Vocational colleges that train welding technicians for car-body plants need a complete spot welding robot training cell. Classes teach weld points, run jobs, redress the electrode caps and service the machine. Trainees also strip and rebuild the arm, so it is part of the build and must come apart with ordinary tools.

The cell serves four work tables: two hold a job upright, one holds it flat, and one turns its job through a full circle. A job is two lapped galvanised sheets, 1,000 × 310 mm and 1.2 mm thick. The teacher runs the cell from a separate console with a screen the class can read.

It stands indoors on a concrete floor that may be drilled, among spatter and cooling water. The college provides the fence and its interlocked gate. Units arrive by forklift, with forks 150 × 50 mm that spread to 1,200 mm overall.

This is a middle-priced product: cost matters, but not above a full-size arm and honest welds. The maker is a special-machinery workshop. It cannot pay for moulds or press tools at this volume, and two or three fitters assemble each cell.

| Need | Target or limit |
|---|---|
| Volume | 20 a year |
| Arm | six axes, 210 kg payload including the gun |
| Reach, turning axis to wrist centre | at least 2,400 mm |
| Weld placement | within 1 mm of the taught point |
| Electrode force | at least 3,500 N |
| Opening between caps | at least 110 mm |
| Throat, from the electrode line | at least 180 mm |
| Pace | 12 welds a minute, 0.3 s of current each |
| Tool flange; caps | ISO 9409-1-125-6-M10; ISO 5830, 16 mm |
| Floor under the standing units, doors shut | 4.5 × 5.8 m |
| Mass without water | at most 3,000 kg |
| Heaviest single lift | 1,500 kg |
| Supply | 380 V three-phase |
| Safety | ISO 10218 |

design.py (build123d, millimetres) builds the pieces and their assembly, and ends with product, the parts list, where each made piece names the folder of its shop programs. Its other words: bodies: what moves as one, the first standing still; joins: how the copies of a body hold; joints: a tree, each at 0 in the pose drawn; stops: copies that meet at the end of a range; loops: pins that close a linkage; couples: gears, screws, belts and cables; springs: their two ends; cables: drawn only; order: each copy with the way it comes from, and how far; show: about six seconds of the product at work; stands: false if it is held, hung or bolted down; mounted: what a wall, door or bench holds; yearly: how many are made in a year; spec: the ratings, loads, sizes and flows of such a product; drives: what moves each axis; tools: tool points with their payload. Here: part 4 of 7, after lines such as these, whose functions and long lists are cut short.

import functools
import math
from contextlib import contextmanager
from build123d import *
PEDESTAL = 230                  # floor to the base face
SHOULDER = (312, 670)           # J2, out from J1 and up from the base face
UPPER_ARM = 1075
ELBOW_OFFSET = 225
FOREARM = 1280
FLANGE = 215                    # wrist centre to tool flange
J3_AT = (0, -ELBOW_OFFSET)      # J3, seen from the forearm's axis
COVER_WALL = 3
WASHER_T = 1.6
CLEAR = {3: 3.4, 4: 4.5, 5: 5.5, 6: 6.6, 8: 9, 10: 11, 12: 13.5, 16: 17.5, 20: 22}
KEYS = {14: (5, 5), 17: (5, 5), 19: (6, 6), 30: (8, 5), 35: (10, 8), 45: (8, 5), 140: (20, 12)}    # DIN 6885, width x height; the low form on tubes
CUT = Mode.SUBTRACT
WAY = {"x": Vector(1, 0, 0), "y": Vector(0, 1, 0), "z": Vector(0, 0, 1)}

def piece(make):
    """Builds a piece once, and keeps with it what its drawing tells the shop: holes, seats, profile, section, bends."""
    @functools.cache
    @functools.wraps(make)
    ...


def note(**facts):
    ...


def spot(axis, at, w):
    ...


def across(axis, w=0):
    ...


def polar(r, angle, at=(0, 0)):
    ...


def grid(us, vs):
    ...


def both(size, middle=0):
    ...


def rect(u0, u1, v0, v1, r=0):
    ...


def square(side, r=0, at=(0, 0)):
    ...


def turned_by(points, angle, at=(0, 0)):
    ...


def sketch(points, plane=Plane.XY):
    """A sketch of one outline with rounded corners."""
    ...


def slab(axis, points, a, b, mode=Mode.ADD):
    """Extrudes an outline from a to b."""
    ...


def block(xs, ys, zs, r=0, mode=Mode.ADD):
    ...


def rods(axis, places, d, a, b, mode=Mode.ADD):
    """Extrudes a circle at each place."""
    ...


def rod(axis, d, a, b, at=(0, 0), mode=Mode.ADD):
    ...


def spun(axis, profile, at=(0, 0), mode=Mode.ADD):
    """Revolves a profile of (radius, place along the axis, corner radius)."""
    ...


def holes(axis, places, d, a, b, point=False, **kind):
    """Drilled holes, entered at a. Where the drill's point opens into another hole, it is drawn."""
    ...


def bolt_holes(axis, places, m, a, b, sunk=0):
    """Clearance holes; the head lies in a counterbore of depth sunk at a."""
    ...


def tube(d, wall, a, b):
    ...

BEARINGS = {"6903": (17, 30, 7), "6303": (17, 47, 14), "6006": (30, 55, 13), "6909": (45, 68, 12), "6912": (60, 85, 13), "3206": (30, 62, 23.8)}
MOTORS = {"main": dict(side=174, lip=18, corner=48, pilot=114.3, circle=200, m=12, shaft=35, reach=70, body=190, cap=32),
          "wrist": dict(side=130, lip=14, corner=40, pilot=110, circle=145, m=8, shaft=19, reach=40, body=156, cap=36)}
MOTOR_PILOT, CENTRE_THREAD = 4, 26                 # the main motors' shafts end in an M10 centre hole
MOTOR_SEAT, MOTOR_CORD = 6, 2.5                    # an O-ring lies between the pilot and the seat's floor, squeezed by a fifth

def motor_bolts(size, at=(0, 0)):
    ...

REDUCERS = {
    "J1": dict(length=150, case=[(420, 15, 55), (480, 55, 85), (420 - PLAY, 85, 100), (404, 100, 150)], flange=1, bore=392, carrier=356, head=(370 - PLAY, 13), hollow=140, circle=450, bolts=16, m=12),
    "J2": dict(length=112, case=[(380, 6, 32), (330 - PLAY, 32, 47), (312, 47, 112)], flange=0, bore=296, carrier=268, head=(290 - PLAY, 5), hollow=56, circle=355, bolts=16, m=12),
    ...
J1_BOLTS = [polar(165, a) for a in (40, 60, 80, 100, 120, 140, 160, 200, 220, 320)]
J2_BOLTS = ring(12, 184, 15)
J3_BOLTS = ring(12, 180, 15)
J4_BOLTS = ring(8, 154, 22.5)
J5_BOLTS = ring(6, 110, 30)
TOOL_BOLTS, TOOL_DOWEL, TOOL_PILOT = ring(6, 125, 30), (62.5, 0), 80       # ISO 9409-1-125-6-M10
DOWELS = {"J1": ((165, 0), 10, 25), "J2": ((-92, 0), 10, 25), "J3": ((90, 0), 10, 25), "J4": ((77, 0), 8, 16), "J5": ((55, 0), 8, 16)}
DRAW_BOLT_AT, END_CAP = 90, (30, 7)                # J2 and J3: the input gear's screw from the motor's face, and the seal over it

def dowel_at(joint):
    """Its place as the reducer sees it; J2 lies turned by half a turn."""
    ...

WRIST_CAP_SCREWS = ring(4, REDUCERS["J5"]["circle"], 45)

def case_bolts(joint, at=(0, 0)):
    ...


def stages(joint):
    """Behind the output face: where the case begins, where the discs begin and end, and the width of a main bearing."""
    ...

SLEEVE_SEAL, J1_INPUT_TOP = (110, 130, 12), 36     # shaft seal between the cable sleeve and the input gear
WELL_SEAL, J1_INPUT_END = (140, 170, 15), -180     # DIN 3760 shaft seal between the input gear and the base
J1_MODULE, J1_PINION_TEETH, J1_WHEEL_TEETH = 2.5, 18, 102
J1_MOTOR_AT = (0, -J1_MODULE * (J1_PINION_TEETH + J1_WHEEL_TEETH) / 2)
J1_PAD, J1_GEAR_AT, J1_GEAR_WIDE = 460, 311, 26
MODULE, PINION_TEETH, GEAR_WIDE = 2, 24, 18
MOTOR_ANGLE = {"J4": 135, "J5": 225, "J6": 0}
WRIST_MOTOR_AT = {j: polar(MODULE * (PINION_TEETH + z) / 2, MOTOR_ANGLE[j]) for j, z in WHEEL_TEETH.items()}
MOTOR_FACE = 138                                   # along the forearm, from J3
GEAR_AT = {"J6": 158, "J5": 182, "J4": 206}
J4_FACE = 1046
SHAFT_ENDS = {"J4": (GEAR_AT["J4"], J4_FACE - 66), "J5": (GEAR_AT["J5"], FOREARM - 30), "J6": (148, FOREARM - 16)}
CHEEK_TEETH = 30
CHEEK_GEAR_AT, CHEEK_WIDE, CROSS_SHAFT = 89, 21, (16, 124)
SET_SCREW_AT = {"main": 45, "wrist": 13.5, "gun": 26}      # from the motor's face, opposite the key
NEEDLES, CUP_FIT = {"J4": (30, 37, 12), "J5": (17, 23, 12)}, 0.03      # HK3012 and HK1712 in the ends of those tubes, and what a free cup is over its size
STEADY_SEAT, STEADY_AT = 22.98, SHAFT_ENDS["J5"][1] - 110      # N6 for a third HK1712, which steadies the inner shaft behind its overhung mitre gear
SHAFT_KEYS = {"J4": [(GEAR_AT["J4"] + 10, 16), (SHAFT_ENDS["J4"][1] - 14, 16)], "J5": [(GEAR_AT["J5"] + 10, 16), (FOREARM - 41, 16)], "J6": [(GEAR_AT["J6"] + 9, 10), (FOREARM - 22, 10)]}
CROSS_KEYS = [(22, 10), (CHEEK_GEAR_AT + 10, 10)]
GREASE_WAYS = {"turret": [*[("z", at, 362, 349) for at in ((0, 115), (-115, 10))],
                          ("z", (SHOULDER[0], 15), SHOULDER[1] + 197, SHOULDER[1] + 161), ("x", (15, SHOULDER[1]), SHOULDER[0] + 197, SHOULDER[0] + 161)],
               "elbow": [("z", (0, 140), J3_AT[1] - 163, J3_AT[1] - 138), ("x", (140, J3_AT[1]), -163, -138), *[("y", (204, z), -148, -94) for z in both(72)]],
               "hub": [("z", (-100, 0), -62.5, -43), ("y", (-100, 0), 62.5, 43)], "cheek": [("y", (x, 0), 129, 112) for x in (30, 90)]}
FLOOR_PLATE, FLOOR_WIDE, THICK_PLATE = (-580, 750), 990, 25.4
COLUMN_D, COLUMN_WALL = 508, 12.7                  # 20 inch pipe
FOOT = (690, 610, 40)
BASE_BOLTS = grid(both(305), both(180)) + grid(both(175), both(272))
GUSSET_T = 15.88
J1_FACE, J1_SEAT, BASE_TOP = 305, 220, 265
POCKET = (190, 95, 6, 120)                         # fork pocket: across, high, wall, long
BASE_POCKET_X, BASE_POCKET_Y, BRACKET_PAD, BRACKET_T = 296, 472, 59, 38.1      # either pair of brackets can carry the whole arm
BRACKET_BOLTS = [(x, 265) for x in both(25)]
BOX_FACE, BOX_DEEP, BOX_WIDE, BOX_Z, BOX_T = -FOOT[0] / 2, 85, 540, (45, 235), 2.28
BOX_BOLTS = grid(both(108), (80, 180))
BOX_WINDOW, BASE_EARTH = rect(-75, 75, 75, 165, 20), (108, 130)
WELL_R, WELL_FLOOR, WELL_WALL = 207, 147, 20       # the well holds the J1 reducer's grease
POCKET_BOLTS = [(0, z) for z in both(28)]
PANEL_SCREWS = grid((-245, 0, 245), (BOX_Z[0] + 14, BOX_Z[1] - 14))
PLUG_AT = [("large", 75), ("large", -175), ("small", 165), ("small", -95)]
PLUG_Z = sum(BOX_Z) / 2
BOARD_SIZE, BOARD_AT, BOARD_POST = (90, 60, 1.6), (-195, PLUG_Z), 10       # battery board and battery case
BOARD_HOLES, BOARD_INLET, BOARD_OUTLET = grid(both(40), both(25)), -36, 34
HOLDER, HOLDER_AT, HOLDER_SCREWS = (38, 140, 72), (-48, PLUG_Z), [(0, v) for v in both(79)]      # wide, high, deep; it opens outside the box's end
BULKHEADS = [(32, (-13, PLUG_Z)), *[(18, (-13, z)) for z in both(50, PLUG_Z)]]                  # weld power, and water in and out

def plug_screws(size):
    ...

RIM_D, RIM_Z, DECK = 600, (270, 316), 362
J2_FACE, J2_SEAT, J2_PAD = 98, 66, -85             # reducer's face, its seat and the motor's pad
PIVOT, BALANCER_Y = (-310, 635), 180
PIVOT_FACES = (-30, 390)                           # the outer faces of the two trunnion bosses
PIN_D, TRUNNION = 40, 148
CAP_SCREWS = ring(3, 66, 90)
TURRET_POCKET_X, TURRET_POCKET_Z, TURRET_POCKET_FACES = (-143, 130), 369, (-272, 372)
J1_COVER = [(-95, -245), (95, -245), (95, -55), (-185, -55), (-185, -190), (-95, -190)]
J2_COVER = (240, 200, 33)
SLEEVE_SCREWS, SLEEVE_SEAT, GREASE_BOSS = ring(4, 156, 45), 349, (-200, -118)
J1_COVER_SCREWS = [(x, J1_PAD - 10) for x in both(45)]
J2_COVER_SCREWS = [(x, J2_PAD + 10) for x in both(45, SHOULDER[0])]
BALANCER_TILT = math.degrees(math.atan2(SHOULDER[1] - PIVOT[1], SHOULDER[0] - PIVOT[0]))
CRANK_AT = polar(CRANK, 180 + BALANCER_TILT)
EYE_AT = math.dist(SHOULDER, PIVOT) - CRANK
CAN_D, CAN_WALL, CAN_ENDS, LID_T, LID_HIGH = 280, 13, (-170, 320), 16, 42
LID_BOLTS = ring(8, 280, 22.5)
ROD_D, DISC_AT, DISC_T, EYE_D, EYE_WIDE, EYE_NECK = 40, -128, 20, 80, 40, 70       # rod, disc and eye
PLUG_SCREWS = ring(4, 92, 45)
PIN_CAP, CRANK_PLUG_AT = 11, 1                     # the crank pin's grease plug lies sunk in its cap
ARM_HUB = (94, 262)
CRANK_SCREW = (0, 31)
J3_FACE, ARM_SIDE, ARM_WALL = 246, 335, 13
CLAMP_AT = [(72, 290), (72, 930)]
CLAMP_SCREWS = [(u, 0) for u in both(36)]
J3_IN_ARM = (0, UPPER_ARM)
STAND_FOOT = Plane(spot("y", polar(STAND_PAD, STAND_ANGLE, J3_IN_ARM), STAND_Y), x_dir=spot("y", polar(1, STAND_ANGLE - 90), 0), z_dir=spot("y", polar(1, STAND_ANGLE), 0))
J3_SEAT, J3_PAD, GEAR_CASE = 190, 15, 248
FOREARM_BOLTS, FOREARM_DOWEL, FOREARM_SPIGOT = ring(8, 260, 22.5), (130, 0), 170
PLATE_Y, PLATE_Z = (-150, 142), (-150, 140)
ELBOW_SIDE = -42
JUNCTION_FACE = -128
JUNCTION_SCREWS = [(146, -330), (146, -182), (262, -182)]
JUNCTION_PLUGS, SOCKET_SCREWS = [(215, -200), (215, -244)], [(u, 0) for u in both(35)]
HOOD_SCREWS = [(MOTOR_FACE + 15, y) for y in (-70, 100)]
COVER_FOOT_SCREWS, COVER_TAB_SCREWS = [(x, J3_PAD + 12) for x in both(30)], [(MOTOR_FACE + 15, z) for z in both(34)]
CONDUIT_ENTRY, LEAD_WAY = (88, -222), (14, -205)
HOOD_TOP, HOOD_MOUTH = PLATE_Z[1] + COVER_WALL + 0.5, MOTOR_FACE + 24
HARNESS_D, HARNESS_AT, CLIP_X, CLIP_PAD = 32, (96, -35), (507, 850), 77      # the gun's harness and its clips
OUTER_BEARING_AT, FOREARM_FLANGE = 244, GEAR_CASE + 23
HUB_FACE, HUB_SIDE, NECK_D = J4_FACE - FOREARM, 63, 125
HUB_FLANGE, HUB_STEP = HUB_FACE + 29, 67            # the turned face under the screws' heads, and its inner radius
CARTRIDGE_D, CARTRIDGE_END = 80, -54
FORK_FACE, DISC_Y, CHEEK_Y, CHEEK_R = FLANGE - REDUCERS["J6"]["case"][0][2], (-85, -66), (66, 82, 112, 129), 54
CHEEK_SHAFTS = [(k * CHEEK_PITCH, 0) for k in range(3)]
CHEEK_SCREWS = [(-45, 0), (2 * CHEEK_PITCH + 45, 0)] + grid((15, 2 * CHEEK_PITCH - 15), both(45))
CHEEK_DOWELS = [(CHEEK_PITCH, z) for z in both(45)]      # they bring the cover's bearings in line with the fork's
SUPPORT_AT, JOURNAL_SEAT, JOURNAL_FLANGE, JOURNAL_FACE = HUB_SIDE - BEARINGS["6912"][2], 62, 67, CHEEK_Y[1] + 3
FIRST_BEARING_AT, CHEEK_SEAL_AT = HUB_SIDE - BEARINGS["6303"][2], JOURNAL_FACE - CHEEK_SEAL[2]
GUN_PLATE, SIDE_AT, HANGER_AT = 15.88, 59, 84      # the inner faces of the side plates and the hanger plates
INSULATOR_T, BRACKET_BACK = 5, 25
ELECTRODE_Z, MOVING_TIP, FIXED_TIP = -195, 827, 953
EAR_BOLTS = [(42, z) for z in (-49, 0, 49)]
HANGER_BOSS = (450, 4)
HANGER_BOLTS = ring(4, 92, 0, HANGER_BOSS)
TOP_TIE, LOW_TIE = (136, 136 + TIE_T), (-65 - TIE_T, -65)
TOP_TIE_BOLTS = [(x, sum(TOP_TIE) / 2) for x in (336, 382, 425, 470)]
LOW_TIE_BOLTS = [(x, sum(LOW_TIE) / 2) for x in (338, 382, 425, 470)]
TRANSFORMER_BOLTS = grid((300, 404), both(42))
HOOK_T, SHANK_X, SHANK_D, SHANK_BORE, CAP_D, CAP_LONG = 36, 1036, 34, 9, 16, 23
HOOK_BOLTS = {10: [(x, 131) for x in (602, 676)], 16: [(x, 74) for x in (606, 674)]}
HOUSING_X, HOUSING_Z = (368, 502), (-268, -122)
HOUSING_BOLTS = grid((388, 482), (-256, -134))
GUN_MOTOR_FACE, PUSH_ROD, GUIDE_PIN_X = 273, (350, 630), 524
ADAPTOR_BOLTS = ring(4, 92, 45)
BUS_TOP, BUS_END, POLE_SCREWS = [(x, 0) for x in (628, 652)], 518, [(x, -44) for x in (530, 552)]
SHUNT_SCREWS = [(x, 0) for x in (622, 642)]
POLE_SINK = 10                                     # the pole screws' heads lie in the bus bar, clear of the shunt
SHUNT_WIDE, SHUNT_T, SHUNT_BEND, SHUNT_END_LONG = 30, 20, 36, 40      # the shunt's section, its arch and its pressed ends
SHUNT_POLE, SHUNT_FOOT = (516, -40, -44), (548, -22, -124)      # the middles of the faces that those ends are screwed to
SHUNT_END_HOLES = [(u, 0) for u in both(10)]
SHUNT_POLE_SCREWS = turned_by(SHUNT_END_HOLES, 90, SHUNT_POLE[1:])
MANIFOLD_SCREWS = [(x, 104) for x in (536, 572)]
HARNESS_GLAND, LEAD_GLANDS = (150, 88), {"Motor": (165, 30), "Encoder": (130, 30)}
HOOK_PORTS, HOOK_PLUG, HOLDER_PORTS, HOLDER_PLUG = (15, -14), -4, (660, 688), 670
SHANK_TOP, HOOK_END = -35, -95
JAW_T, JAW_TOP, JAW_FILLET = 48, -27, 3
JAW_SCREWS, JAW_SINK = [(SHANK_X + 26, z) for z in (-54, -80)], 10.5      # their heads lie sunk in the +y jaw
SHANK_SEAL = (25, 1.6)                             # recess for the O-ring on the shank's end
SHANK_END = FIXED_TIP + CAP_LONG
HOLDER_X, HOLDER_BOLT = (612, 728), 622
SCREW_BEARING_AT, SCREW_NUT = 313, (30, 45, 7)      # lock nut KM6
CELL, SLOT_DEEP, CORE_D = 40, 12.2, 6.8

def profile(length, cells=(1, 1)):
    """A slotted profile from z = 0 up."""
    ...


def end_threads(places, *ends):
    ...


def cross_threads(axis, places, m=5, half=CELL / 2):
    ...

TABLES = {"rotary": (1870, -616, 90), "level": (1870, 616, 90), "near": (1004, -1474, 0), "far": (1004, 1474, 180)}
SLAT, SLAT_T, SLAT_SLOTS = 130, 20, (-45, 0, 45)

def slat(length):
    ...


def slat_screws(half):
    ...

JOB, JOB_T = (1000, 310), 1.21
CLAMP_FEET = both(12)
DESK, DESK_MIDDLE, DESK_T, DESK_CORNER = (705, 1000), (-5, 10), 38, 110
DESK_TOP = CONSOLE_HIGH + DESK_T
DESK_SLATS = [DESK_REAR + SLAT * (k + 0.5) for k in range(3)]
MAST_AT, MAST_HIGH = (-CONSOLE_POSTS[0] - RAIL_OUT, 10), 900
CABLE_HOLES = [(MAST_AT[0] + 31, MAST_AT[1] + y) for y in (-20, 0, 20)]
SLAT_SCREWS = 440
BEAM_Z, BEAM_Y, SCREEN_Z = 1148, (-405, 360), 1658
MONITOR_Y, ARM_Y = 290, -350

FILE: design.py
@piece
def make_mast_slat():
    """The rearmost slat: it follows the desk's corners and carries the mast."""
    with BuildPart() as part:
        slat(DESK[1])
        note(blank=part.part)
        slab("y", [(-SLAT / 2, -DESK[1] / 2, DESK_CORNER), (SLAT, -DESK[1] / 2), (SLAT, DESK[1] / 2), (-SLAT / 2, DESK[1] / 2, DESK_CORNER)], -1, SLAT_T + 1, Mode.INTERSECT)
        bolt_holes("y", [(MAST_AT[0] - DESK_SLATS[0], z) for z in both(40)], 8, 0, SLAT_T)
        slat_screws(SLAT_SCREWS)
        holes("y", [(x - DESK_SLATS[0], DESK_MIDDLE[1] - y) for x, y in CABLE_HOLES], 11, 0, SLAT_T, through=True)
    return part.part


MAST_FOOT = DESK_TOP + SLAT_T


@piece
def make_mast():
    with BuildPart() as mast:
        profile(MAST_HIGH, (1, 3))
        end_threads([(0, y) for y in both(40)], 0)
        bolt_holes("x", grid(both(40), (BEAM_Z + 20 - MAST_FOOT, SCREEN_Z - MAST_FOOT)), 6, -20, 20, sunk=SLOT_DEEP)
    return mast.part


@piece
def make_screen_beam():
    """z runs along the console's y, and -y is up."""
    along = lambda u, ys: [(u, y - BEAM_Y[0]) for y in ys]
    with BuildPart() as beam:
        profile(BEAM_Y[1] - BEAM_Y[0], (1, 2))
        cross_threads("x", along(-20, both(40, MAST_AT[1])), 6)
        cross_threads("x", along(20, both(25, ARM_Y)), 6)
        bolt_holes("x", along(-20, both(37.5, MONITOR_Y)), 6, -20, 20, sunk=SLOT_DEEP)
    return beam.part


@piece
def make_screen(wide, high, boss, spacing):
    """A flat screen; z = 0 is the face of the boss on its back."""
    with BuildPart() as screen:
        slab("z", rect(*both(60), *both(40), 5), 0, boss)
        slab("z", rect(*both(wide / 2), *both(high / 2), 4), boss, boss + 24)
        slab("z", rect(*both(wide / 2 - 14), *both(high / 2 - 14)), boss + 22, boss + 24, CUT)
        rods("z", [(u, 0) for u in both(spacing / 2)], 6, 0, 14, CUT)
    return screen.part


@piece
def make_glass(wide, high):
    with BuildPart() as glass:
        slab("z", rect(*both(wide / 2), *both(high / 2)), 0, 1.5)
    return glass.part


PANEL, PANEL_TILT, PANEL_AT = (340, 300, 78), 14, (272, -5, 92)      # its back's middle, from the arm's foot
PANEL_WALL = 4
PANEL_BUTTONS = [(u, -116) for u in (-98, -33, 33, 98)]
PANEL_FIXING = [(u, 0) for u in both(37.5)]
PANEL_PLACE = Pos(*PANEL_AT) * Rot(0, -PANEL_TILT, 0) * Location(Plane.YZ)


@piece
def make_panel_arm():
    """A bought support arm; x = 0 is its foot on the beam."""
    with BuildPart() as arm:
        slab("x", rect(-38, 38, -36, 30, 6), 0, 8)
        rod("z", 46, -8, 66, (34, 0))
        block((4, 30), (-12, 12), (-6, 28))
        slab("y", [(34, 20), (130, 42, 150), (225, 60), (225, 98), (130, 84, 150), (34, 62)], -17, 17)
        rod("z", 48, 56, 122, (228, 0))
        extrude(sketch(square(40, 4), Plane(PANEL_PLACE)), amount=-40)
        extrude(sketch(rect(-50, 50, -30, 30, 6), Plane(PANEL_PLACE)), amount=-5)
        for u, v in PANEL_FIXING:
            extrude(sketch(square(CLEAR[6], CLEAR[6] / 2, (u, v)), Plane(PANEL_PLACE)), amount=-5, mode=CUT)
        rods("x", [(y, -20) for y in both(25)], CLEAR[6], 0, 8, CUT)
    return arm.part


@piece
def make_operator_panel():
    """Housing with the 7 inch touch panel's bezel; z = 0 is its back."""
    wide, high, deep = PANEL
    with BuildPart() as panel:
        slab("z", rect(*both(wide / 2), *both(high / 2), 14), 0, deep)
        slab("z", rect(-116, 116, -76, 116), deep - 2, deep, CUT)
        slab("z", rect(*both(wide / 2 - 4), *both(high / 2 - 4), 10), 16, deep - PANEL_WALL, CUT)
        rods("z", PANEL_BUTTONS, 22.3, deep - PANEL_WALL, deep, CUT)
        rods("z", PANEL_FIXING, 6, 0, 14, CUT)
    return panel.part


@piece
def make_button(head, high):
    """A 22 mm panel button; its collar holds it from behind the wall."""
    with BuildPart() as button:
        spun("z", [(0, -40), (15, -40), (15, -PANEL_WALL), (11, -PANEL_WALL), (11, 0), (head / 2, 0), (head / 2, high, 5), (0, high)])
    return button.part


@piece
def make_keyboard():
    with BuildPart() as keyboard:
        slab("z", rect(-72, 72, -225, 225, 10), 0, 14)
        with BuildSketch(across("z", 14)) as keys:
            with Locations((-6, 0)):
                with GridLocations(20, 20, 6, 21):
                    Rectangle(16, 16)
        extrude(keys.sketch, amount=7)
    return keyboard.part


@piece
def make_teach_pendant():
    """It lies on its back, with its enabling switch in the grip below; z = 0 is the desk."""
    with BuildPart() as pendant:
        slab("z", rect(-100, 100, -145, 145, 20), 0, 45)
        slab("z", rect(-40, 70, -90, 90, 3), 43, 45, CUT)
        rod("z", 30, 45, 62, (60, 118))
    return pendant.part


# ================================================================ assembly, in the order in which it goes together
PLACES, BODIES, JOINS, ORDER = {}, {"ground": []}, [], [[]]
X, Y, Z = WAY.values()
HERE = Location()


def along(axis, w=0, at=(0, 0), turn=0, sign=1):
    """The place of a round piece whose z runs along an axis; turn is the angle of its x across that axis."""
    return Location(Plane(spot(axis, at, w), x_dir=spot(axis, polar(1, turn), 0), z_dir=WAY[axis] * sign))


def lying(axis, w):
    """The place of a flat piece that was drawn across an axis. It reaches from w toward +x, -y or +z."""
    return Location(across(axis, w))


def plain(vector):
    return [round(v, 4) for v in vector]


def join(kind, first, *others):
    JOINS.extend([first, other, kind] for other in others)

class Link:
    """Puts copies into a body, in that link's own frame, and lists the step that brings each in."""

    def __init__(self, body, frame=HERE):
        self.body, self.frame = body, frame

    def within(self, place=HERE, body=None):
        return Link(body or self.body, self.frame * place)

    def point(self, *at):
        return plain((self.frame * Pos(*at)).position)

    def way(self, direction):
        return plain((self.frame * Pos(direction)).position - self.frame.position)

    def copy(self, name, place=HERE, body=None):
        PLACES.setdefault(name, []).append(self.frame * place)
        BODIES.setdefault(body or self.body, []).append(f"{name}-{len(PLACES[name])}")
        return f"{name}-{len(PLACES[name])}"

    def step(self, copies, way, travel):
        """way is the side that they come from, or a list of moves from their place outward."""
        ORDER[-1].append({"put": list(copies), **({"path": [self.way(move) for move in way]} if isinstance(way, list) else {"from": self.way(way), "travel": travel})})
        return copies

    def put(self, name, place=HERE, way=Z, travel=150, body=None):
        return self.step([self.copy(name, place, body)], way, travel)[0]

    def screws(self, size, axis, places, w, sign=1, kind="Screw", reach=10, beside=None):
        """Screws whose heads bear at w and stand toward sign along the axis. Where the axis is not free, they are brought from beside it."""
        way, travel = WAY[axis] * sign, int(size.partition("x")[2] or 20) + reach
        return self.step([self.copy(f"{kind} {size}", along(axis, w, at, sign=sign)) for at in places], [way * travel, beside] if beside else way, travel)

    def buttons(self, *where, **more):
        return self.screws(*where, **more, kind="Button screw")

    def set_screw(self, m, length, d, z, travel=20):
        """It bears on a shaft of diameter d, opposite the key."""
        self.put(f"Set screw M{m}x{length}", along("x", -d / 2 - length, (0, z), sign=-1), -X, travel)

    def washers(self, m, axis, places, w, sign=1):
        self.step([self.copy(f"Washer M{m}", along(axis, w, at, sign=sign)) for at in places], WAY[axis] * sign, 20)

    def clinch_nuts(self, m, axis, places, w, sign, sheet, beside=()):
        """They stand on the sheet's face at w, toward sign."""
        way = WAY[axis] * sign
        join("press", sheet, *self.step([self.copy(f"Clinch nut M{m}", along(axis, w, at, sign=sign)) for at in places], [way * 8, *beside] if beside else way, 8))

    def rivet_nuts(self, m, axis, places, w, sign, tube):
        join("crimp", tube, *self.step([self.copy(f"Rivet nut M{m}", along(axis, w, at, sign=sign)) for at in places], WAY[axis] * sign, 20))

    def grommets(self, hole, axis, places, w, sign, wall):
        join("press", wall, *self.step([self.copy(f"Grommet {hole}", along(axis, w, at, sign=sign)) for at in places], WAY[axis] * sign, 30))

    def earth_stud(self, axis, at, w, sign=1):
        self.washers(6, axis, [at], w, sign)
        self.put("Earth stud", along(axis, w + sign * WASHER_T, at, sign=sign), WAY[axis] * sign, 22)

    def key(self, d, middle, length):
        return self.put(f"Key {KEYS[d][0]}x{KEYS[d][1]}x{length}" + (" outer" if d == 45 else ""), Pos(0, 0, middle), X, 12)

    def rings(self, number, place, inner_body):
        return [self.copy(f"Bearing {number} outer ring", place), self.copy(f"Bearing {number} inner ring", place, inner_body)]

    def bearing(self, number, place, inner_body, way, travel=40):
        return self.step(self.rings(number, place, inner_body), way, travel)

    @contextmanager
    def aside(self, name, way, travel=0):
        """What is put inside this block is built on the bench, and then brought in as one."""
        ORDER.append([])
        yield
        steps = ORDER.pop()
        ORDER[-1].append({"group": name, "steps": steps})
        self.step(["@" + name], way, travel)


def motor(link, size, rotor_body, turn=0):
    """A servomotor on z = 0 of the link, its rotor turned against its case. Gives stator and rotor."""
    s, title = MOTORS[size], size.capitalize()
    parts = [link.copy(f"{title} stator"), link.copy(f"{title} rotor", Rot(0, 0, turn), rotor_body), link.copy(f"{title} brake", Pos(0, 0, -s["body"])), link.copy(f"{title} encoder")]
    return link.step(parts, -Z, s["reach"] + 30)[:2]


def motor_seal(link, size):
    link.put(f"O-ring {int(MOTORS[size]['pilot'] - 2 * MOTOR_CORD)}x{MOTOR_CORD}", Pos(0, 0, (MOTOR_PILOT + MOTOR_SEAT) / 2), -Z, 20)


def motor_screws(link, size):
    s = MOTORS[size]
    link.screws({"main": "M12x35", "wrist": "M8x25"}[size], "z", motor_bolts(size), -s["lip"], -1)


def draw_bolt(link, rotor_body, face, carrier, output_body):
    """Draws the input gear on to the motor's shaft, through the reducer whose output face lies at z = face; a cap seals the way."""
    link.within(body=rotor_body).screws("M10x40", "z", [(0, 0)], DRAW_BOLT_AT, reach=face - DRAW_BOLT_AT + 10)
    join("press", carrier, link.put("End cap", Pos(0, 0, face - END_CAP[1]), Z, 20, output_body))


def grease_plugs(link, casting):
    for axis, at, mouth, room in GREASE_WAYS[casting]:
        side = int(math.copysign(1, mouth - room))
        link.put("Grease plug", along(axis, mouth - side / 2, at, sign=side), WAY[axis] * side, 20)


def clamp_screws(link):
    """Two screws with washers in a conduit clamp's foot."""
    link.washers(6, "z", CLAMP_SCREWS, 8)
    link.screws("M6x20", "z", CLAMP_SCREWS, 8 + WASHER_T)


def reducer(link, joint, output_body, gear, gear_place, gear_body, way=Z):
    """A reducer with its output face on z = 0 of the link, which carries its case. Gives case, carrier and input gear."""
    s, (front, first, last, width) = REDUCERS[joint], stages(joint)
    parts = [link.copy(f"{joint} reducer case"), link.copy(f"{joint} reducer carrier", HERE, output_body), link.copy(gear, gear_place, gear_body),
             link.copy(f"{joint} O-ring"), link.copy(f"{joint} lip seal", Pos(0, 0, width + 0.5 - first)),
             *[link.copy(f"{joint} main bearing", Pos(0, 0, -z)) for z in (first - 0.5, last + width + 0.5)],
             *[link.copy(f"{joint} cycloid disc", Pos(0, 0, 0.25 - z) * Rot(0, 0, turn), output_body) for z, turn in ((last, 0), ((first + last) / 2, 180))]]
    link.step(parts, way, s["length"] + 60)
    if joint in DOWELS:
        _, d, length = DOWELS[joint]
        join("press", parts[1], link.put(f"Dowel {d}x{length}", Pos(*dowel_at(joint), -length / 2), Z, 30, output_body))
    _, near, far = s["case"][s["flange"]]
    sunk = s["m"] + 1
    size = {"J1": "M12x40", "J2": "M12x35", "J3": "M10x35", "J4": "M6x50", "J5": "M8x25", "J6": "M6x30"}[joint]
    link.screws(size, "z", case_bolts(joint), *((sunk - far, -1) if joint == "J5" else (-near - sunk, 1)))
    return parts[:3]


ground = Link("ground")
base = ground.within(Pos(0, 0, PEDESTAL))
turret = base.within(body="turret")
arm = turret.within(Pos(SHOULDER[0], 0, SHOULDER[1]), "upper arm")
forearm = arm.within(Pos(0, 0, UPPER_ARM + ELBOW_OFFSET), "forearm")
hub = forearm.within(Pos(FOREARM, 0, 0), "wrist hub")
fork = hub.within(body="wrist fork")
gun = fork.within(Pos(FLANGE, 0, 0), "gun")
can = turret.within(Location(Plane((PIVOT[0], BALANCER_Y, PIVOT[1]), x_dir=spot("y", polar(1, BALANCER_TILT - 90), 0), z_dir=spot("y", polar(1, BALANCER_TILT), 0))), "balancer")

# ---------------------------------------------------------------- pedestal and base
floor_plate = ground.put("Floor plate")
column = ground.put("Column", Pos(0, 0, THICK_PLATE))
gussets = [ground.put("Gusset", Rot(0, 0, angle) * Pos(COLUMN_D / 2, GUSSET_T / 2, THICK_PLATE) * lying("y", 0)) for angle in range(0, 360, 90)]
top_plate = ground.put("Top plate", Pos(0, 0, PEDESTAL - THICK_PLATE))
join("weld", floor_plate, column, *gussets)          # MAG fillets
join("weld", top_plate, column, *gussets)
base_casting = base.put("Base")
base.screws("M20x60", "z", BASE_BOLTS, FOOT[2])
for k, (x, turn) in enumerate(grid(both(BASE_POCKET_X), (0, 180))):
    corner = base.within(Pos(x, 0, BRACKET_PAD) * Rot(0, 0, turn))
    with corner.aside(f"fork pocket {k + 1}", Y, 150):
        join("weld", corner.put("Pocket bracket"), corner.put("Base pocket", along("x", 0, (BASE_POCKET_Y, BRACKET_T + POCKET[1] / 2))))
    corner.screws("M16x65", "z", BRACKET_BOLTS, BRACKET_T)
rear = base.within(Pos(BOX_FACE, 0, 0))
with rear.aside("connector box", -X, 100):
    shell = rear.put("Connector box", lying("y", 0))
    for row, inward in ((PANEL_SCREWS[::2], Z), (PANEL_SCREWS[1::2], -Z)):
        rear.clinch_nuts(5, "x", row, BOX_T - BOX_DEEP, 1, shell, [inward * 30, -X * 40])
    with rear.aside("battery end", Y, 30):
        battery_end = rear.put("Battery end", lying("y", BOX_WIDE / 2 + BOX_T))
        rear.clinch_nuts(4, "y", turned_by(HOLDER_SCREWS, 0, HOLDER_AT), BOX_WIDE / 2, -1, battery_end)
    join("weld", shell, battery_end, rear.put("Box end", lying("y", -BOX_WIDE / 2), -Y, 30))
    board_holes = turned_by(BOARD_HOLES, 0, BOARD_AT)
    rear.step([rear.copy("Board post", along("x", -BOX_T, at, sign=-1)) for at in board_holes], -X, 100)
    rear.screws("M3x6", "x", board_holes, 0)
    rear.put("Battery board", along("x", -BOX_T - BOARD_POST, BOARD_AT, sign=-1), -X, 100)
    rear.screws("M3x6", "x", board_holes, -BOX_T - BOARD_POST - BOARD_SIZE[2], -1)
rear.screws("M8x16", "x", BOX_BOLTS, -BOX_T, -1)
rear.earth_stud("x", BASE_EARTH, -BOX_T, -1)
rear.put("Battery holder", along("y", BOX_WIDE / 2 + BOX_T, HOLDER_AT), Y, 90)
rear.screws("M4x8", "y", turned_by(HOLDER_SCREWS, 0, HOLDER_AT), BOX_WIDE / 2 + BOX_T + 3)
with rear.aside("connector panel", -X, 40):
    connector_panel = rear.put("Connector panel", lying("x", -BOX_DEEP - BOX_T))
    rear.clinch_nuts(4, "x", [at for size, y in PLUG_AT for at in turned_by(plug_screws(size), 0, (y, PLUG_Z))], -BOX_DEEP, 1, connector_panel)
    for d, at in BULKHEADS:
        rear.put("Weld socket" if d > 20 else "Water union", along("x", -BOX_DEEP - BOX_T, at, sign=-1), -X, 20)
        rear.put(f"Bulkhead nut M{d}", along("x", -BOX_DEEP, at), X, 20)
rear.buttons("M5x8", "x", PANEL_SCREWS, -BOX_DEEP - BOX_T, -1)
for size, y in PLUG_AT:
    rear.put(f"{size.capitalize()} plug", along("x", -BOX_DEEP - BOX_T, (y, PLUG_Z), sign=-1), -X, 40)
    rear.screws("M4x10", "x", turned_by(plug_screws(size), 0, (y, PLUG_Z)), -BOX_DEEP - BOX_T - 4, -1)

# ---------------------------------------------------------------- J1
join("press", base_casting, base.put("Well seal", Pos(0, 0, WELL_FLOOR - WELL_SEAL[2])))
with base.aside("J1 reducer", Z, 210):
    _, j1_carrier, j1_input = reducer(base.within(Pos(0, 0, J1_FACE)), "J1", "turret", "J1 input gear", Rot(0, 0, 270), "J1 input")
    j1_case_screws = ORDER[-1].pop()
ORDER[-1].append(j1_case_screws)
centre_gear = turret.put("Centre gear", along("z", J1_GEAR_AT, turn=270), Z, 50, "J1 input")
join("press", j1_input, centre_gear, turret.put("Sleeve seal", Pos(0, 0, J1_FACE + J1_INPUT_TOP - SLEEVE_SEAL[2]), Z, 30, "J1 input"))
with turret.aside("turret", Z, 260):
    turret.put("Turret")
    grease_plugs(turret, "turret")
    turret.put("Cable sleeve", Pos(0, 0, SLEEVE_SEAT), -Z, 80)
    turret.buttons("M5x20", "z", SLEEVE_SCREWS, SLEEVE_SEAT - 7, -1, reach=240)
turret.screws("M16x60", "z", J1_BOLTS, DECK - 22)
j1_motor = turret.within(along("z", J1_PAD, J1_MOTOR_AT, 180, -1))
j1_phase = 90 + 180 / J1_PINION_TEETH
motor_seal(j1_motor, "main")
with j1_motor.aside("J1 motor", -Z, 200):
    j1_stator, j1_rotor = motor(j1_motor, "main", "J1 rotor", j1_phase)
    j1_pinion = j1_motor.put("J1 pinion", Rot(0, 0, j1_phase), Z, 70, "J1 rotor")
    j1_motor.within(Rot(0, 0, j1_phase), "J1 rotor").set_screw(8, 10, MOTORS["main"]["shaft"], SET_SCREW_AT["main"])
motor_screws(j1_motor, "main")

# ---------------------------------------------------------------- J2 and the balancer
_, j2_carrier, j2_input = reducer(turret.within(along("y", J2_FACE, SHOULDER, 180)), "J2", "upper arm", "J2 input gear", Pos(0, 0, J2_PAD + 8 - J2_FACE), "J2 rotor")
j2_motor = turret.within(along("y", J2_PAD, SHOULDER, 180))
motor_seal(j2_motor, "main")
j2_stator, j2_rotor = motor(j2_motor, "main", "J2 rotor")
motor_screws(j2_motor, "main")
draw_bolt(j2_motor, "J2 rotor", J2_FACE - J2_PAD, j2_carrier, "upper arm")
arm.put("Upper arm", HERE, Y, 330)
arm.screws("M16x65", "y", J2_BOLTS, 138)
rod_link = can.within(body="balancer rod")
with can.aside("balancer", [-Z * 70, -X * 400]):
    can_body = can.put("Balancer can")
    join("press", can_body, *[can.put("Pivot bush", along("y", side * (TRUNNION - 20), sign=side), Y * side, 30) for side in (1, -1)])
    with rod_link.aside("rod and disc", Z, 520):
        rod_link.put("Balancer rod")
        rod_link.put("Spring disc", Pos(0, 0, DISC_AT), -Z, 60)
        rod_link.screws("M20", "z", [(0, 0)], DISC_AT, -1, "Nut")
    spring = can.put("Balancer spring", Pos(0, 0, DISC_AT + DISC_T), Z, 560)
    with can.aside("front plate", Z, 250):
        join("press", can.put("Balancer lid", Pos(0, 0, CAN_ENDS[1])), can.put("Rod guide", Pos(0, 0, CAN_ENDS[1] + LID_HIGH)))
    can.screws("M10x35", "z", LID_BOLTS, CAN_ENDS[1] + LID_T)
    eye = rod_link.within(Location(Plane((0, 0, EYE_AT), x_dir=Z, z_dir=Y)))
    with eye.aside("rod eye", X, 60):
        join("press", eye.put("Rod eye"), eye.put("Pivot bush", HERE, Z, 40), eye.put("Pivot bush", Pos(0, 0, -20), -Z, 40))
    can.put("Can plug", Pos(0, 0, CAN_ENDS[0] - 3.04), -Z, 30)
    can.buttons("M6x16", "z", PLUG_SCREWS, CAN_ENDS[0] - 3.04, -1)
for face, side in zip(PIVOT_FACES, (-1, 1)):
    turret.put("Trunnion pin", along("y", face, PIVOT, 0 if side < 0 else 180, side), Y * side, 100)
    turret.screws("M6x16", "y", turned_by(CAP_SCREWS, 0, PIVOT), face + side * 4.5, side)
    turret.put("Grease plug", along("y", face + side * (PIN_CAP - 0.5), PIVOT, sign=side), Y * side, 20)
arm.put("Crank pin", along("y", ARM_HUB[1], CRANK_AT), Y, 150)
arm.screws("M6x16", "y", turned_by([CRANK_SCREW, (0, -CRANK_SCREW[1])], 0, CRANK_AT), ARM_HUB[1] + 4.5)
arm.put("Grease plug", along("y", ARM_HUB[1] + CRANK_PLUG_AT - 0.5, CRANK_AT), Y, 30)

# ---------------------------------------------------------------- J3
with forearm.aside("elbow", -Y, 150):
    elbow = forearm.put("Elbow")
    grease_plugs(forearm, "elbow")
    forearm.grommets(52, "x", [CONDUIT_ENTRY], 244, 1, elbow)
    join("press", elbow, forearm.put("Lead grommet", along("x", 133, (LEAD_WAY[0], LEAD_WAY[1] - 8)), -X, 16))
    _, j3_carrier, j3_input = reducer(forearm.within(along("y", J3_FACE, J3_AT)), "J3", "upper arm", "J3 input gear", Pos(0, 0, J3_PAD + 8 - J3_FACE) * Rot(0, 0, 270), "J3 rotor")
    j3_motor = forearm.within(along("y", J3_PAD, J3_AT, 90))
    motor_seal(j3_motor, "main")
    j3_stator, j3_rotor = motor(j3_motor, "main", "J3 rotor")
    motor_screws(j3_motor, "main")
    draw_bolt(j3_motor, "J3 rotor", J3_FACE - J3_PAD, j3_carrier, "upper arm")
arm.screws("M12x50", "y", turned_by(J3_BOLTS, 0, J3_IN_ARM), 278)

# ---------------------------------------------------------------- forearm with its three shafts, and the wrist
SHAFT_TURN = {"J4": 135, "J5": 180, "J6": 0}          # so that a tooth of each wheel meets its pinion, and a tooth of each mitre its mate
outer, middle, inner = (forearm.within(along("x", turn=SHAFT_TURN[j]), body) for j, body in (("J4", "outer shaft"), ("J5", "middle shaft"), ("J6", "inner shaft")))
join("press", elbow, forearm.put("Dowel 10x25", along("x", GEAR_CASE - 12, FOREARM_DOWEL), X, 30))
wheels = {}
with forearm.aside("forearm", X, 150):
    forearm_tube = forearm.put("Forearm")
    _, j4_carrier, j4_input = reducer(forearm.within(along("x", J4_FACE)), "J4", "wrist hub", "J4 input gear", Rot(0, 0, SHAFT_TURN["J4"]), "outer shaft")
    with outer.aside("outer shaft", -Z, 820):
        outer_shaft = outer.put("Outer shaft")
        join("press", outer_shaft, outer.put("Needle bush HK3012", Pos(0, 0, SHAFT_ENDS["J4"][0]), -Z, 30))
        outer.key(45, *SHAFT_KEYS["J4"][1])
    outer_bearing = forearm.bearing("6909", along("x", OUTER_BEARING_AT), "outer shaft", -X, 70)
    join("press", forearm_tube, outer_bearing[0])
    outer.key(45, *SHAFT_KEYS["J4"][0])
    wheels["J4"] = outer.put("J4 wheel", Pos(0, 0, GEAR_AT["J4"]), -Z, 40)
    join("press", outer_shaft, j4_input, outer_bearing[1], wheels["J4"])
    with hub.aside("cartridge", X, 30):
        cartridge = hub.put("Bevel cartridge", along("x"))
        middle_bearing = hub.bearing("6006", along("x", CARTRIDGE_END - BEARINGS["6006"][2]), "middle shaft", X)
        join("press", cartridge, middle_bearing[0])
    with middle.aside("middle shaft", Z, 1120):
        middle_shaft = middle.put("Middle shaft")
        join("press", middle_shaft, middle.put("Needle bush HK1712", Pos(0, 0, SHAFT_ENDS["J5"][0]), -Z, 30), middle.put("Needle bush HK1712", Pos(0, 0, STEADY_AT), Z, 130),
             middle.put("Needle bush HK1712", Pos(0, 0, SHAFT_ENDS["J5"][1] - NEEDLES["J5"][2]), Z, 30))
        middle.put("Shim 30x42x2", Pos(0, 0, FOREARM + CARTRIDGE_END), Z, 40)
        middle.key(30, *SHAFT_KEYS["J5"][1])
        j5_driver = middle.put("Large mitre A", Pos(0, 0, FOREARM) * Rot(180, 0, 0), Z, 40)
    middle.key(30, *SHAFT_KEYS["J5"][0])
    wheels["J5"] = middle.put("J5 wheel", Pos(0, 0, GEAR_AT["J5"]), -Z, 40)
    join("press", middle_shaft, j5_driver, middle_bearing[1], wheels["J5"])
    with inner.aside("inner shaft", Z, 1150):
        inner_shaft = inner.put("Inner shaft")
        inner.key(17, *SHAFT_KEYS["J6"][1])
        j6_driver = inner.put("Small mitre A", Pos(0, 0, FOREARM) * Rot(180, 0, 0), Z, 30)
    inner.key(17, *SHAFT_KEYS["J6"][0])
    wheels["J6"] = inner.put("J6 wheel", Pos(0, 0, GEAR_AT["J6"]), -Z, 40)
    for k in (1, 2):
        inner.put("Shim 17x24x1.5", Pos(0, 0, GEAR_AT["J6"] - 1.5 * k), -Z, 20)
    # The rear bearing is pressed on by its inner ring, with the anvil at the shaft's front end; its outer ring slides into the elbow as the forearm goes on.
    rear_bearing = forearm.bearing("6903", along("x", SHAFT_ENDS["J6"][0]), "inner shaft", -X, 20)
    join("press", inner_shaft, j6_driver, rear_bearing[1], wheels["J6"])
join("press", elbow, rear_bearing[0])
forearm.screws("M12x40", "x", FOREARM_BOLTS, FOREARM_FLANGE)
wrist_motors, pinions = {}, {}
for joint, socket in (("J6", 270), ("J4", 0), ("J5", 0)):
    seat_link = forearm.within(along("x", MOTOR_FACE, WRIST_MOTOR_AT[joint], socket))
    phase = MOTOR_ANGLE[joint] + 180 + 180 / PINION_TEETH - socket
    motor_seal(seat_link, "wrist")
    with seat_link.aside(f"{joint} motor", [-Z * 75, -X * 320] if joint == "J6" else -Z, 110):
        wrist_motors[joint] = motor(seat_link, "wrist", f"{joint} rotor", phase)
        pinions[joint] = seat_link.put(f"{joint} pinion", Rot(0, 0, phase), Z, 50, f"{joint} rotor")
        seat_link.within(Rot(0, 0, phase), f"{joint} rotor").set_screw(5, 6, MOTORS["wrist"]["shaft"], SET_SCREW_AT["wrist"])
    motor_screws(seat_link, "wrist")
with hub.aside("wrist hub", X, 260):
    wrist_hub = hub.put("Wrist hub")
    grease_plugs(hub, "hub")
    support_bearing = hub.bearing("6912", along("y", SUPPORT_AT), "wrist fork", Y, 30)
    join("press", wrist_hub, support_bearing[0])
for at in J4_BOLTS:
    hub.screws("M10x45", "x", [at], HUB_FLANGE, reach=16, beside=spot("x", at, 0) * 2)
with fork.aside("wrist fork", X, 220):
    wrist_fork = fork.put("Wrist fork")
    join("press", wrist_fork, *fork.step([fork.copy("Dowel 6x16", along("y", CHEEK_Y[2] - 8, at)) for at in CHEEK_DOWELS], Y, 20))
journal = fork.put("Wrist journal", along("y"), Y, 80)
join("press", wrist_fork, journal)
join("glue", journal, support_bearing[1])
with hub.aside("J5 reducer", -Y, 80):
    j5_unit = fork.within(along("y", -HUB_SIDE))
    j5_case, _, j5_input = reducer(j5_unit, "J5", "wrist hub", "J5 input gear", Rot(0, 0, 180), "J5 input", -Z)
    j5_case_screws = ORDER[-1].pop()
    j5_driven = hub.put("Large mitre B", along("y", 0, turn=180, sign=-1), Y, 40, "J5 input")
    join("press", j5_input, j5_driven)
ORDER[-1].append(j5_case_screws)
hub.screws("M12x80", "y", J5_BOLTS, 13 - HUB_SIDE - REDUCERS["J5"]["length"], -1)
fork.put("Wrist cap", along("y", DISC_Y[0] - 20, sign=-1), -Y, 60)
fork.screws("M5x50", "y", WRIST_CAP_SCREWS, DISC_Y[1], kind="Countersunk screw")
CHEEK_BODIES = ("first cross shaft", "idler", "second cross shaft")
fork_bearings = [fork.rings(number, along("y", y, at), body) for at, body, number, y in zip(CHEEK_SHAFTS, CHEEK_BODIES, ("6303", "6903", "6303"), (FIRST_BEARING_AT, CHEEK_Y[1] - 7, CHEEK_Y[1] - 14))]
cheek_gears, cheek_mitres, cheek_shafts, cover_rings = [], [], [], []
# Each shaft has both its bearings pressed on at the bench; the cover slides over their outer rings.
for at, turn, body, mitre, housing, rings in zip(CHEEK_SHAFTS, (180, 180 / CHEEK_TEETH, 0), CHEEK_BODIES, ("Small mitre B", None, "Small mitre A"), (journal, wrist_fork, wrist_fork), fork_bearings):
    shaft_link = fork.within(along("y", 0, at, turn), body)
    with shaft_link.aside(body, Z, 130):
        shaft = shaft_link.put("Cross shaft" if mitre else "Idler shaft")
        fork.step(rings, -Y, 80)
        if mitre:
            shaft_link.key(17, *CROSS_KEYS[0])
            cheek_mitres.append(shaft_link.put(mitre, HERE, -Z, 30))
            join("press", shaft, cheek_mitres[-1])
        if housing == journal:
            join("press", shaft, shaft_link.put("Seal track", Pos(0, 0, HUB_SIDE), Z, 70))
            join("press", journal, shaft_link.put("Cheek seal", Pos(0, 0, CHEEK_SEAL_AT), Z, 60, "wrist fork"))
        else:
            shaft_link.put("Gear spacer", Pos(0, 0, CHEEK_Y[1]), Z, 50)
        shaft_link.key(17, *CROSS_KEYS[1])
        cheek_gears.append(shaft_link.put("Cheek gear", Pos(0, 0, CHEEK_GEAR_AT), Z, 50))
        shaft_link.put("Gear spacer", Pos(0, 0, CHEEK_GEAR_AT + CHEEK_WIDE), Z, 20)
        cover_bearing = fork.bearing("6903", along("y", CROSS_SHAFT[1] - 7, at), body, Y, 20)
    join("press", housing, rings[0])
    join("press", shaft, rings[1], cheek_gears[-1], cover_bearing[1])
    cover_rings.append(cover_bearing[0])
    cheek_shafts.append((shaft, body))
with fork.aside("cheek cover", Y, 40):
    cheek_cover = fork.put("Cheek cover")
    grease_plugs(fork, "cheek")
join("press", cheek_cover, *cover_rings)
fork.screws("M6x20", "y", CHEEK_SCREWS, CHEEK_Y[3] - 7)
with fork.aside("J6 reducer", X, 90):
    _, j6_carrier, j6_input = reducer(fork.within(along("x", FLANGE)), "J6", "gun", "J6 input gear", HERE, "J6 input")
    j6_case_screws = ORDER[-1].pop()
    j6_driven = fork.put("Small mitre B", along("x", CHEEK_SHAFTS[-1][0]), -X, 30, "J6 input")
    join("press", j6_input, j6_driven)
ORDER[-1].append(j6_case_screws)

# ---------------------------------------------------------------- covers, clamps and the turret's fork pockets
turret.put("J1 cover", HERE, Z, 300)
turret.buttons("M5x12", "y", J1_COVER_SCREWS, J1_COVER[0][1], -1)
turret.put("J2 cover", HERE, -Y, 300)
turret.buttons("M5x12", "z", J2_COVER_SCREWS, SHOULDER[1] + J2_COVER[1] / 2)
for x in TURRET_POCKET_X:
    for face, side in zip(TURRET_POCKET_FACES, (-1, 1)):
        turret.put("Turret pocket", along("x", x, (face + side * POCKET[0] / 2, TURRET_POCKET_Z), 90 - 90 * side), Y * side, 60)
        turret.screws("M12x25", "y", [(x + u, TURRET_POCKET_Z) for _, u in POCKET_BOLTS], face + side * POCKET[2], side)
forearm.put("Elbow hood", HERE, Z, 330)
forearm.buttons("M5x12", "z", HOOD_SCREWS, HOOD_TOP)
forearm.put("Elbow cover", HERE, -Y, 300)
forearm.buttons("M5x12", "y", COVER_TAB_SCREWS, PLATE_Y[0] - COVER_WALL, -1)
forearm.screws("M5x16", "z", COVER_FOOT_SCREWS, J3_AT[1] - 96.5, -1, reach=100)
with forearm.aside("junction box", -Y, 60):
    forearm.put("Junction box")
    for at in JUNCTION_PLUGS:
        forearm.put("Tool socket", along("y", JUNCTION_FACE, at, sign=-1), -Y, 30)
        forearm.screws("M3x10", "y", turned_by(SOCKET_SCREWS, 0, at), JUNCTION_FACE - 4, -1, reach=30)
        forearm.screws("M3", "y", turned_by(SOCKET_SCREWS, 0, at), JUNCTION_FACE + COVER_WALL, 1, "Nut")
forearm.screws("M5x16", "y", JUNCTION_SCREWS, ELBOW_SIDE - 6, -1, reach=90)
for x in CLIP_X:
    forearm.put("Harness clip", Pos(x, 0, 0), Y, 30)
    forearm.screws("M6x16", "y", [(x, 0)], CLIP_PAD + 4)
for at in CLAMP_AT:
    clamp_pad = arm.within(along("y", ARM_SIDE + 4, at))
    clamp_pad.put("Conduit clamp", HERE, Z, 30)
    clamp_screws(clamp_pad)
conduit_stand = arm.within(Location(STAND_FOOT))
conduit_stand.put("Conduit stand", HERE, Z, 30)
clamp_screws(conduit_stand)

# ---------------------------------------------------------------- gun
join("press", gun.put("Insulating pin", along("x", -8, TOOL_DOWEL), X, 30), j6_carrier)
gun.put("Tool insulator", along("x"), X, 40)
gun.put("Gun bracket", HERE, X, 40)
gun.step([gun.copy("Insulating bush M10", along("x", BRACKET_BACK, at)) for at in TOOL_BOLTS], X, 30)
gun.washers(10, "x", TOOL_BOLTS, BRACKET_BACK + 2)
gun.screws("M10x40", "x", TOOL_BOLTS, BRACKET_BACK + 4)
axis_link = gun.within(along("x", 0, (0, ELECTRODE_Z), 90))
push = axis_link.within(body="electrode")
SIDE_OUT, HANGER_OUT = SIDE_AT + GUN_PLATE, HANGER_AT + GUN_PLATE

with gun.aside("gun", X, 120):
    housing = gun.put("Actuator housing")
    guide = axis_link.put("Gun guide", HERE, Z, 80)
    join("press", housing, guide)
    with axis_link.aside("ram", -Z, 280):
        push_rod = push.put("Push rod")
        ball_screw, ball_nut = axis_link.step([axis_link.copy("Ball screw", HERE, "gun rotor"), push.copy("Ball nut", Pos(0, 0, PUSH_ROD[0]))], -Z, 180)
        push.set_screw(5, 5, 28, PUSH_ROD[0] + 17)
    join("press", push_rod, ball_nut)
    guide_pin = axis_link.put("Dowel 8x16", along("x", 16.2, (0, GUIDE_PIN_X)), X, 30)
    join("press", guide, guide_pin)
    axis_link.put("Bearing sleeve", HERE, -Z, 110)
    screw_bearing = axis_link.bearing("3206", Pos(0, 0, SCREW_BEARING_AT), "gun rotor", -Z, 70)
    axis_link.put("Lock nut", Pos(0, 0, SCREW_BEARING_AT - SCREW_NUT[2]), -Z, 45, "gun rotor")
    join("press", axis_link.put("Motor adaptor", HERE, -Z, 110), screw_bearing[0])
    axis_link.screws("M8x35", "z", ADAPTOR_BOLTS, HOUSING_X[0] - 20, -1)
    gun_motor = axis_link.within(Pos(0, 0, GUN_MOTOR_FACE) * Rot(0, 0, 180))
    gun_stator, gun_rotor = motor(gun_motor, "wrist", "gun rotor", 180)
    motor_screws(gun_motor, "wrist")
    axis_link.within(body="gun rotor").set_screw(5, 5, MOTORS["wrist"]["shaft"], GUN_MOTOR_FACE + SET_SCREW_AT["gun"], 70)
    join("press", ball_screw, screw_bearing[1])
    cup = push.put("Rod insulator", Pos(0, 0, HOLDER_X[0]), Z, 60)
    electrode = gun.within(body="electrode")
    holder = electrode.put("Electrode holder", HERE, X, 40)
    cross_bolt = [(HOLDER_BOLT, ELECTRODE_Z)]
    for side in (1, -1):
        electrode.put("Insulating bush M6", along("y", side * 26, *cross_bolt, sign=side), Y * side, 20)
        electrode.washers(6, "y", cross_bolt, side * 28, side)
    electrode.screws("M6x65", "y", cross_bolt, -28 - WASHER_T, -1)
    electrode.screws("M6", "y", cross_bolt, 28 + WASHER_T, 1, "Nut")
    join("press", holder, push.put("Tube plug", Pos(0, 0, HOLDER_PLUG), Z, 70))
    electrode.step([electrode.copy("Water fitting", along("y", 26, (x, ELECTRODE_Z))) for x in HOLDER_PORTS], Y, 15)
    moving_shank = push.put("Straight shank", Pos(0, 0, HOLDER_X[1] - 30), Z, 50)
    moving_cap = push.put("Electrode cap", Pos(0, 0, MOVING_TIP - CAP_LONG), Z, 30)
    join("press", cup, push_rod, holder)
    join("press", moving_shank, holder, moving_cap)
    electrode.put("Shunt bar", along("x", 0, (0, -134)), Z, 30)
    electrode.screws("M8x35", "z", SHUNT_SCREWS, -114)
    gun.put("Side plate", lying("y", SIDE_OUT), Y, 30)
    gun.screws("M8x30", "y", HOUSING_BOLTS, SIDE_OUT)
    gun.put("Low tie", Pos(0, 0, LOW_TIE[0]), -Y, 130)
    gun.screws("M8x30", "y", LOW_TIE_BOLTS, SIDE_OUT)
    with gun.aside("weld circuit", -Y, 140):
        gun.step([gun.copy("Transformer"), gun.copy("Terminal box"), gun.copy("Power gland", Pos(146, 0, 122)), gun.copy("Harness gland", along("y", 54, HARNESS_GLAND)),
                  *[gun.copy(f"{name} lead gland", along("z", 14, at, sign=-1)) for name, at in LEAD_GLANDS.items()]], Z, 50)
        gun.put("Top tie", Pos(0, 0, TOP_TIE[0]), Z, 30)
        gun.screws("M8x25", "z", TRANSFORMER_BOLTS, TOP_TIE[1] - 9)
        gun.put("Bus bar", HERE, -Y, 70)
        gun.screws("M8x40", "y", POLE_SCREWS, POLE_SINK - HOOK_T / 2, -1, reach=20)
        hook = gun.put("Hook", HERE, Z, 40)
        gun.screws("M8x55", "z", BUS_TOP, 10, -1, reach=90)
        join("press", hook, gun.put("Tube plug", Pos(SHANK_X, 0, HOOK_PLUG), -Z, 110))
        gun.step([gun.copy("Water fitting", along("y", HOOK_T / 2, (SHANK_X, z))) for z in HOOK_PORTS], Y, 15)
        gun.put("Water plug", along("y", -HOOK_T / 2, (SHANK_X, HOOK_PORTS[0]), sign=-1), -Y, 15)
        gun.put("O-ring 21x2", Pos(SHANK_X, 0, SHANK_TOP + SHANK_SEAL[1] / 2), -Z, 75)
        fixed_shank = gun.put("Bent shank", Pos(SHANK_X, 0, SHANK_TOP), -Z, 75)
        fixed_cap = gun.put("Electrode cap", along("x", SHANK_END, (0, ELECTRODE_Z), sign=-1), -X, 30)
        join("press", fixed_shank, fixed_cap)
        gun.screws("M10x35", "y", JAW_SCREWS, JAW_T / 2 - JAW_SINK, reach=15)
        join("clamp", hook, fixed_shank)
    gun.screws("M8x30", "y", TOP_TIE_BOLTS, SIDE_OUT)
    gun.put("Shunt head", along("x", SHUNT_POLE[0], SHUNT_POLE[1:], 90), -Y, 40)
    gun.screws("M8x35", "x", SHUNT_POLE_SCREWS, SHUNT_POLE[0] + SHUNT_T)
    electrode.put("Shunt foot", along("y", SHUNT_FOOT[1], SHUNT_FOOT[::2], sign=-1), -Y, 40)
    electrode.screws("M8x50", "y", turned_by(SHUNT_END_HOLES, 0, SHUNT_FOOT[::2]), SHUNT_FOOT[1] - SHUNT_WIDE, -1)
    gun.put("Hook cheek", lying("y", SIDE_AT), Z, 130)
    gun.put("Hook cheek", lying("y", -HOOK_T / 2), -Y, 40)
    gun.put("Side plate", lying("y", -SIDE_AT), -Y, 30)
    gun.screws("M8x30", "y", HOUSING_BOLTS + LOW_TIE_BOLTS + TOP_TIE_BOLTS, -SIDE_OUT, -1)
    for (m, places), length in zip(HOOK_BOLTS.items(), (160, 170)):
        gun.screws(f"M{m}x{length}", "y", places, -SIDE_OUT, -1)
        gun.screws(f"M{m}", "y", places, SIDE_OUT, 1, "Nut")
    gun.put("Manifold", Location(Plane((0, SIDE_OUT, 0), x_dir=X, z_dir=Y)), Y, 30)
    gun.screws("M6x20", "y", MANIFOLD_SCREWS, SIDE_OUT + 8)
    for side in (1, -1):
        gun.put("Hanger spacer", along("y", side * SIDE_OUT, HANGER_BOSS, sign=side), Y * side, 30)
        gun.put("Hanger plate", lying("y", HANGER_OUT if side > 0 else -HANGER_AT), Y * side, 20)
        gun.screws("M10x40", "y", HANGER_BOLTS, side * HANGER_OUT, side)
for side in (1, -1):
    gun.screws("M10x35", "y", EAR_BOLTS, side * HANGER_OUT, side)

# ---------------------------------------------------------------- tables and their fixtures
MOUNTED = [floor_plate]
tables = {name: ground.within(Pos(x, y, 0) * Rot(0, 0, turn)) for name, (x, y, turn) in TABLES.items()}


def fixture_post(top, name, at, turn=0, cores=((0, 0),)):
    top.put(name, Pos(*at, 0) * Rot(0, 0, turn), Z, 60)
    top.screws("M8x40", "z", turned_by(cores, turn, at), -SLAT_T, -1)


def toggle_clamp(link, sheet):
    """In the link's frame the profile's side is x = 0 and its face z = 0."""
    clamp, _ = link.step([link.copy("Toggle clamp"), link.copy("Clamp grip")], Z, 60)
    link.buttons("M5x35", "x", [(y, -CELL / 2) for y in CLAMP_FEET], 4)
    join("clamp", clamp, sheet)


def job(link):
    """Two sheets, lapped, on z = 0 of the link."""
    with link.aside(f"job {len(PLACES.get('Job sheet', ())) // 2 + 1}", Z, 30):
        sheets = [link.put("Job sheet", Pos(0, 0, k * JOB_T), Z, 30) for k in range(2)]
        join("weld", *sheets)                        # tacked with two spot welds
    return sheets[-1]
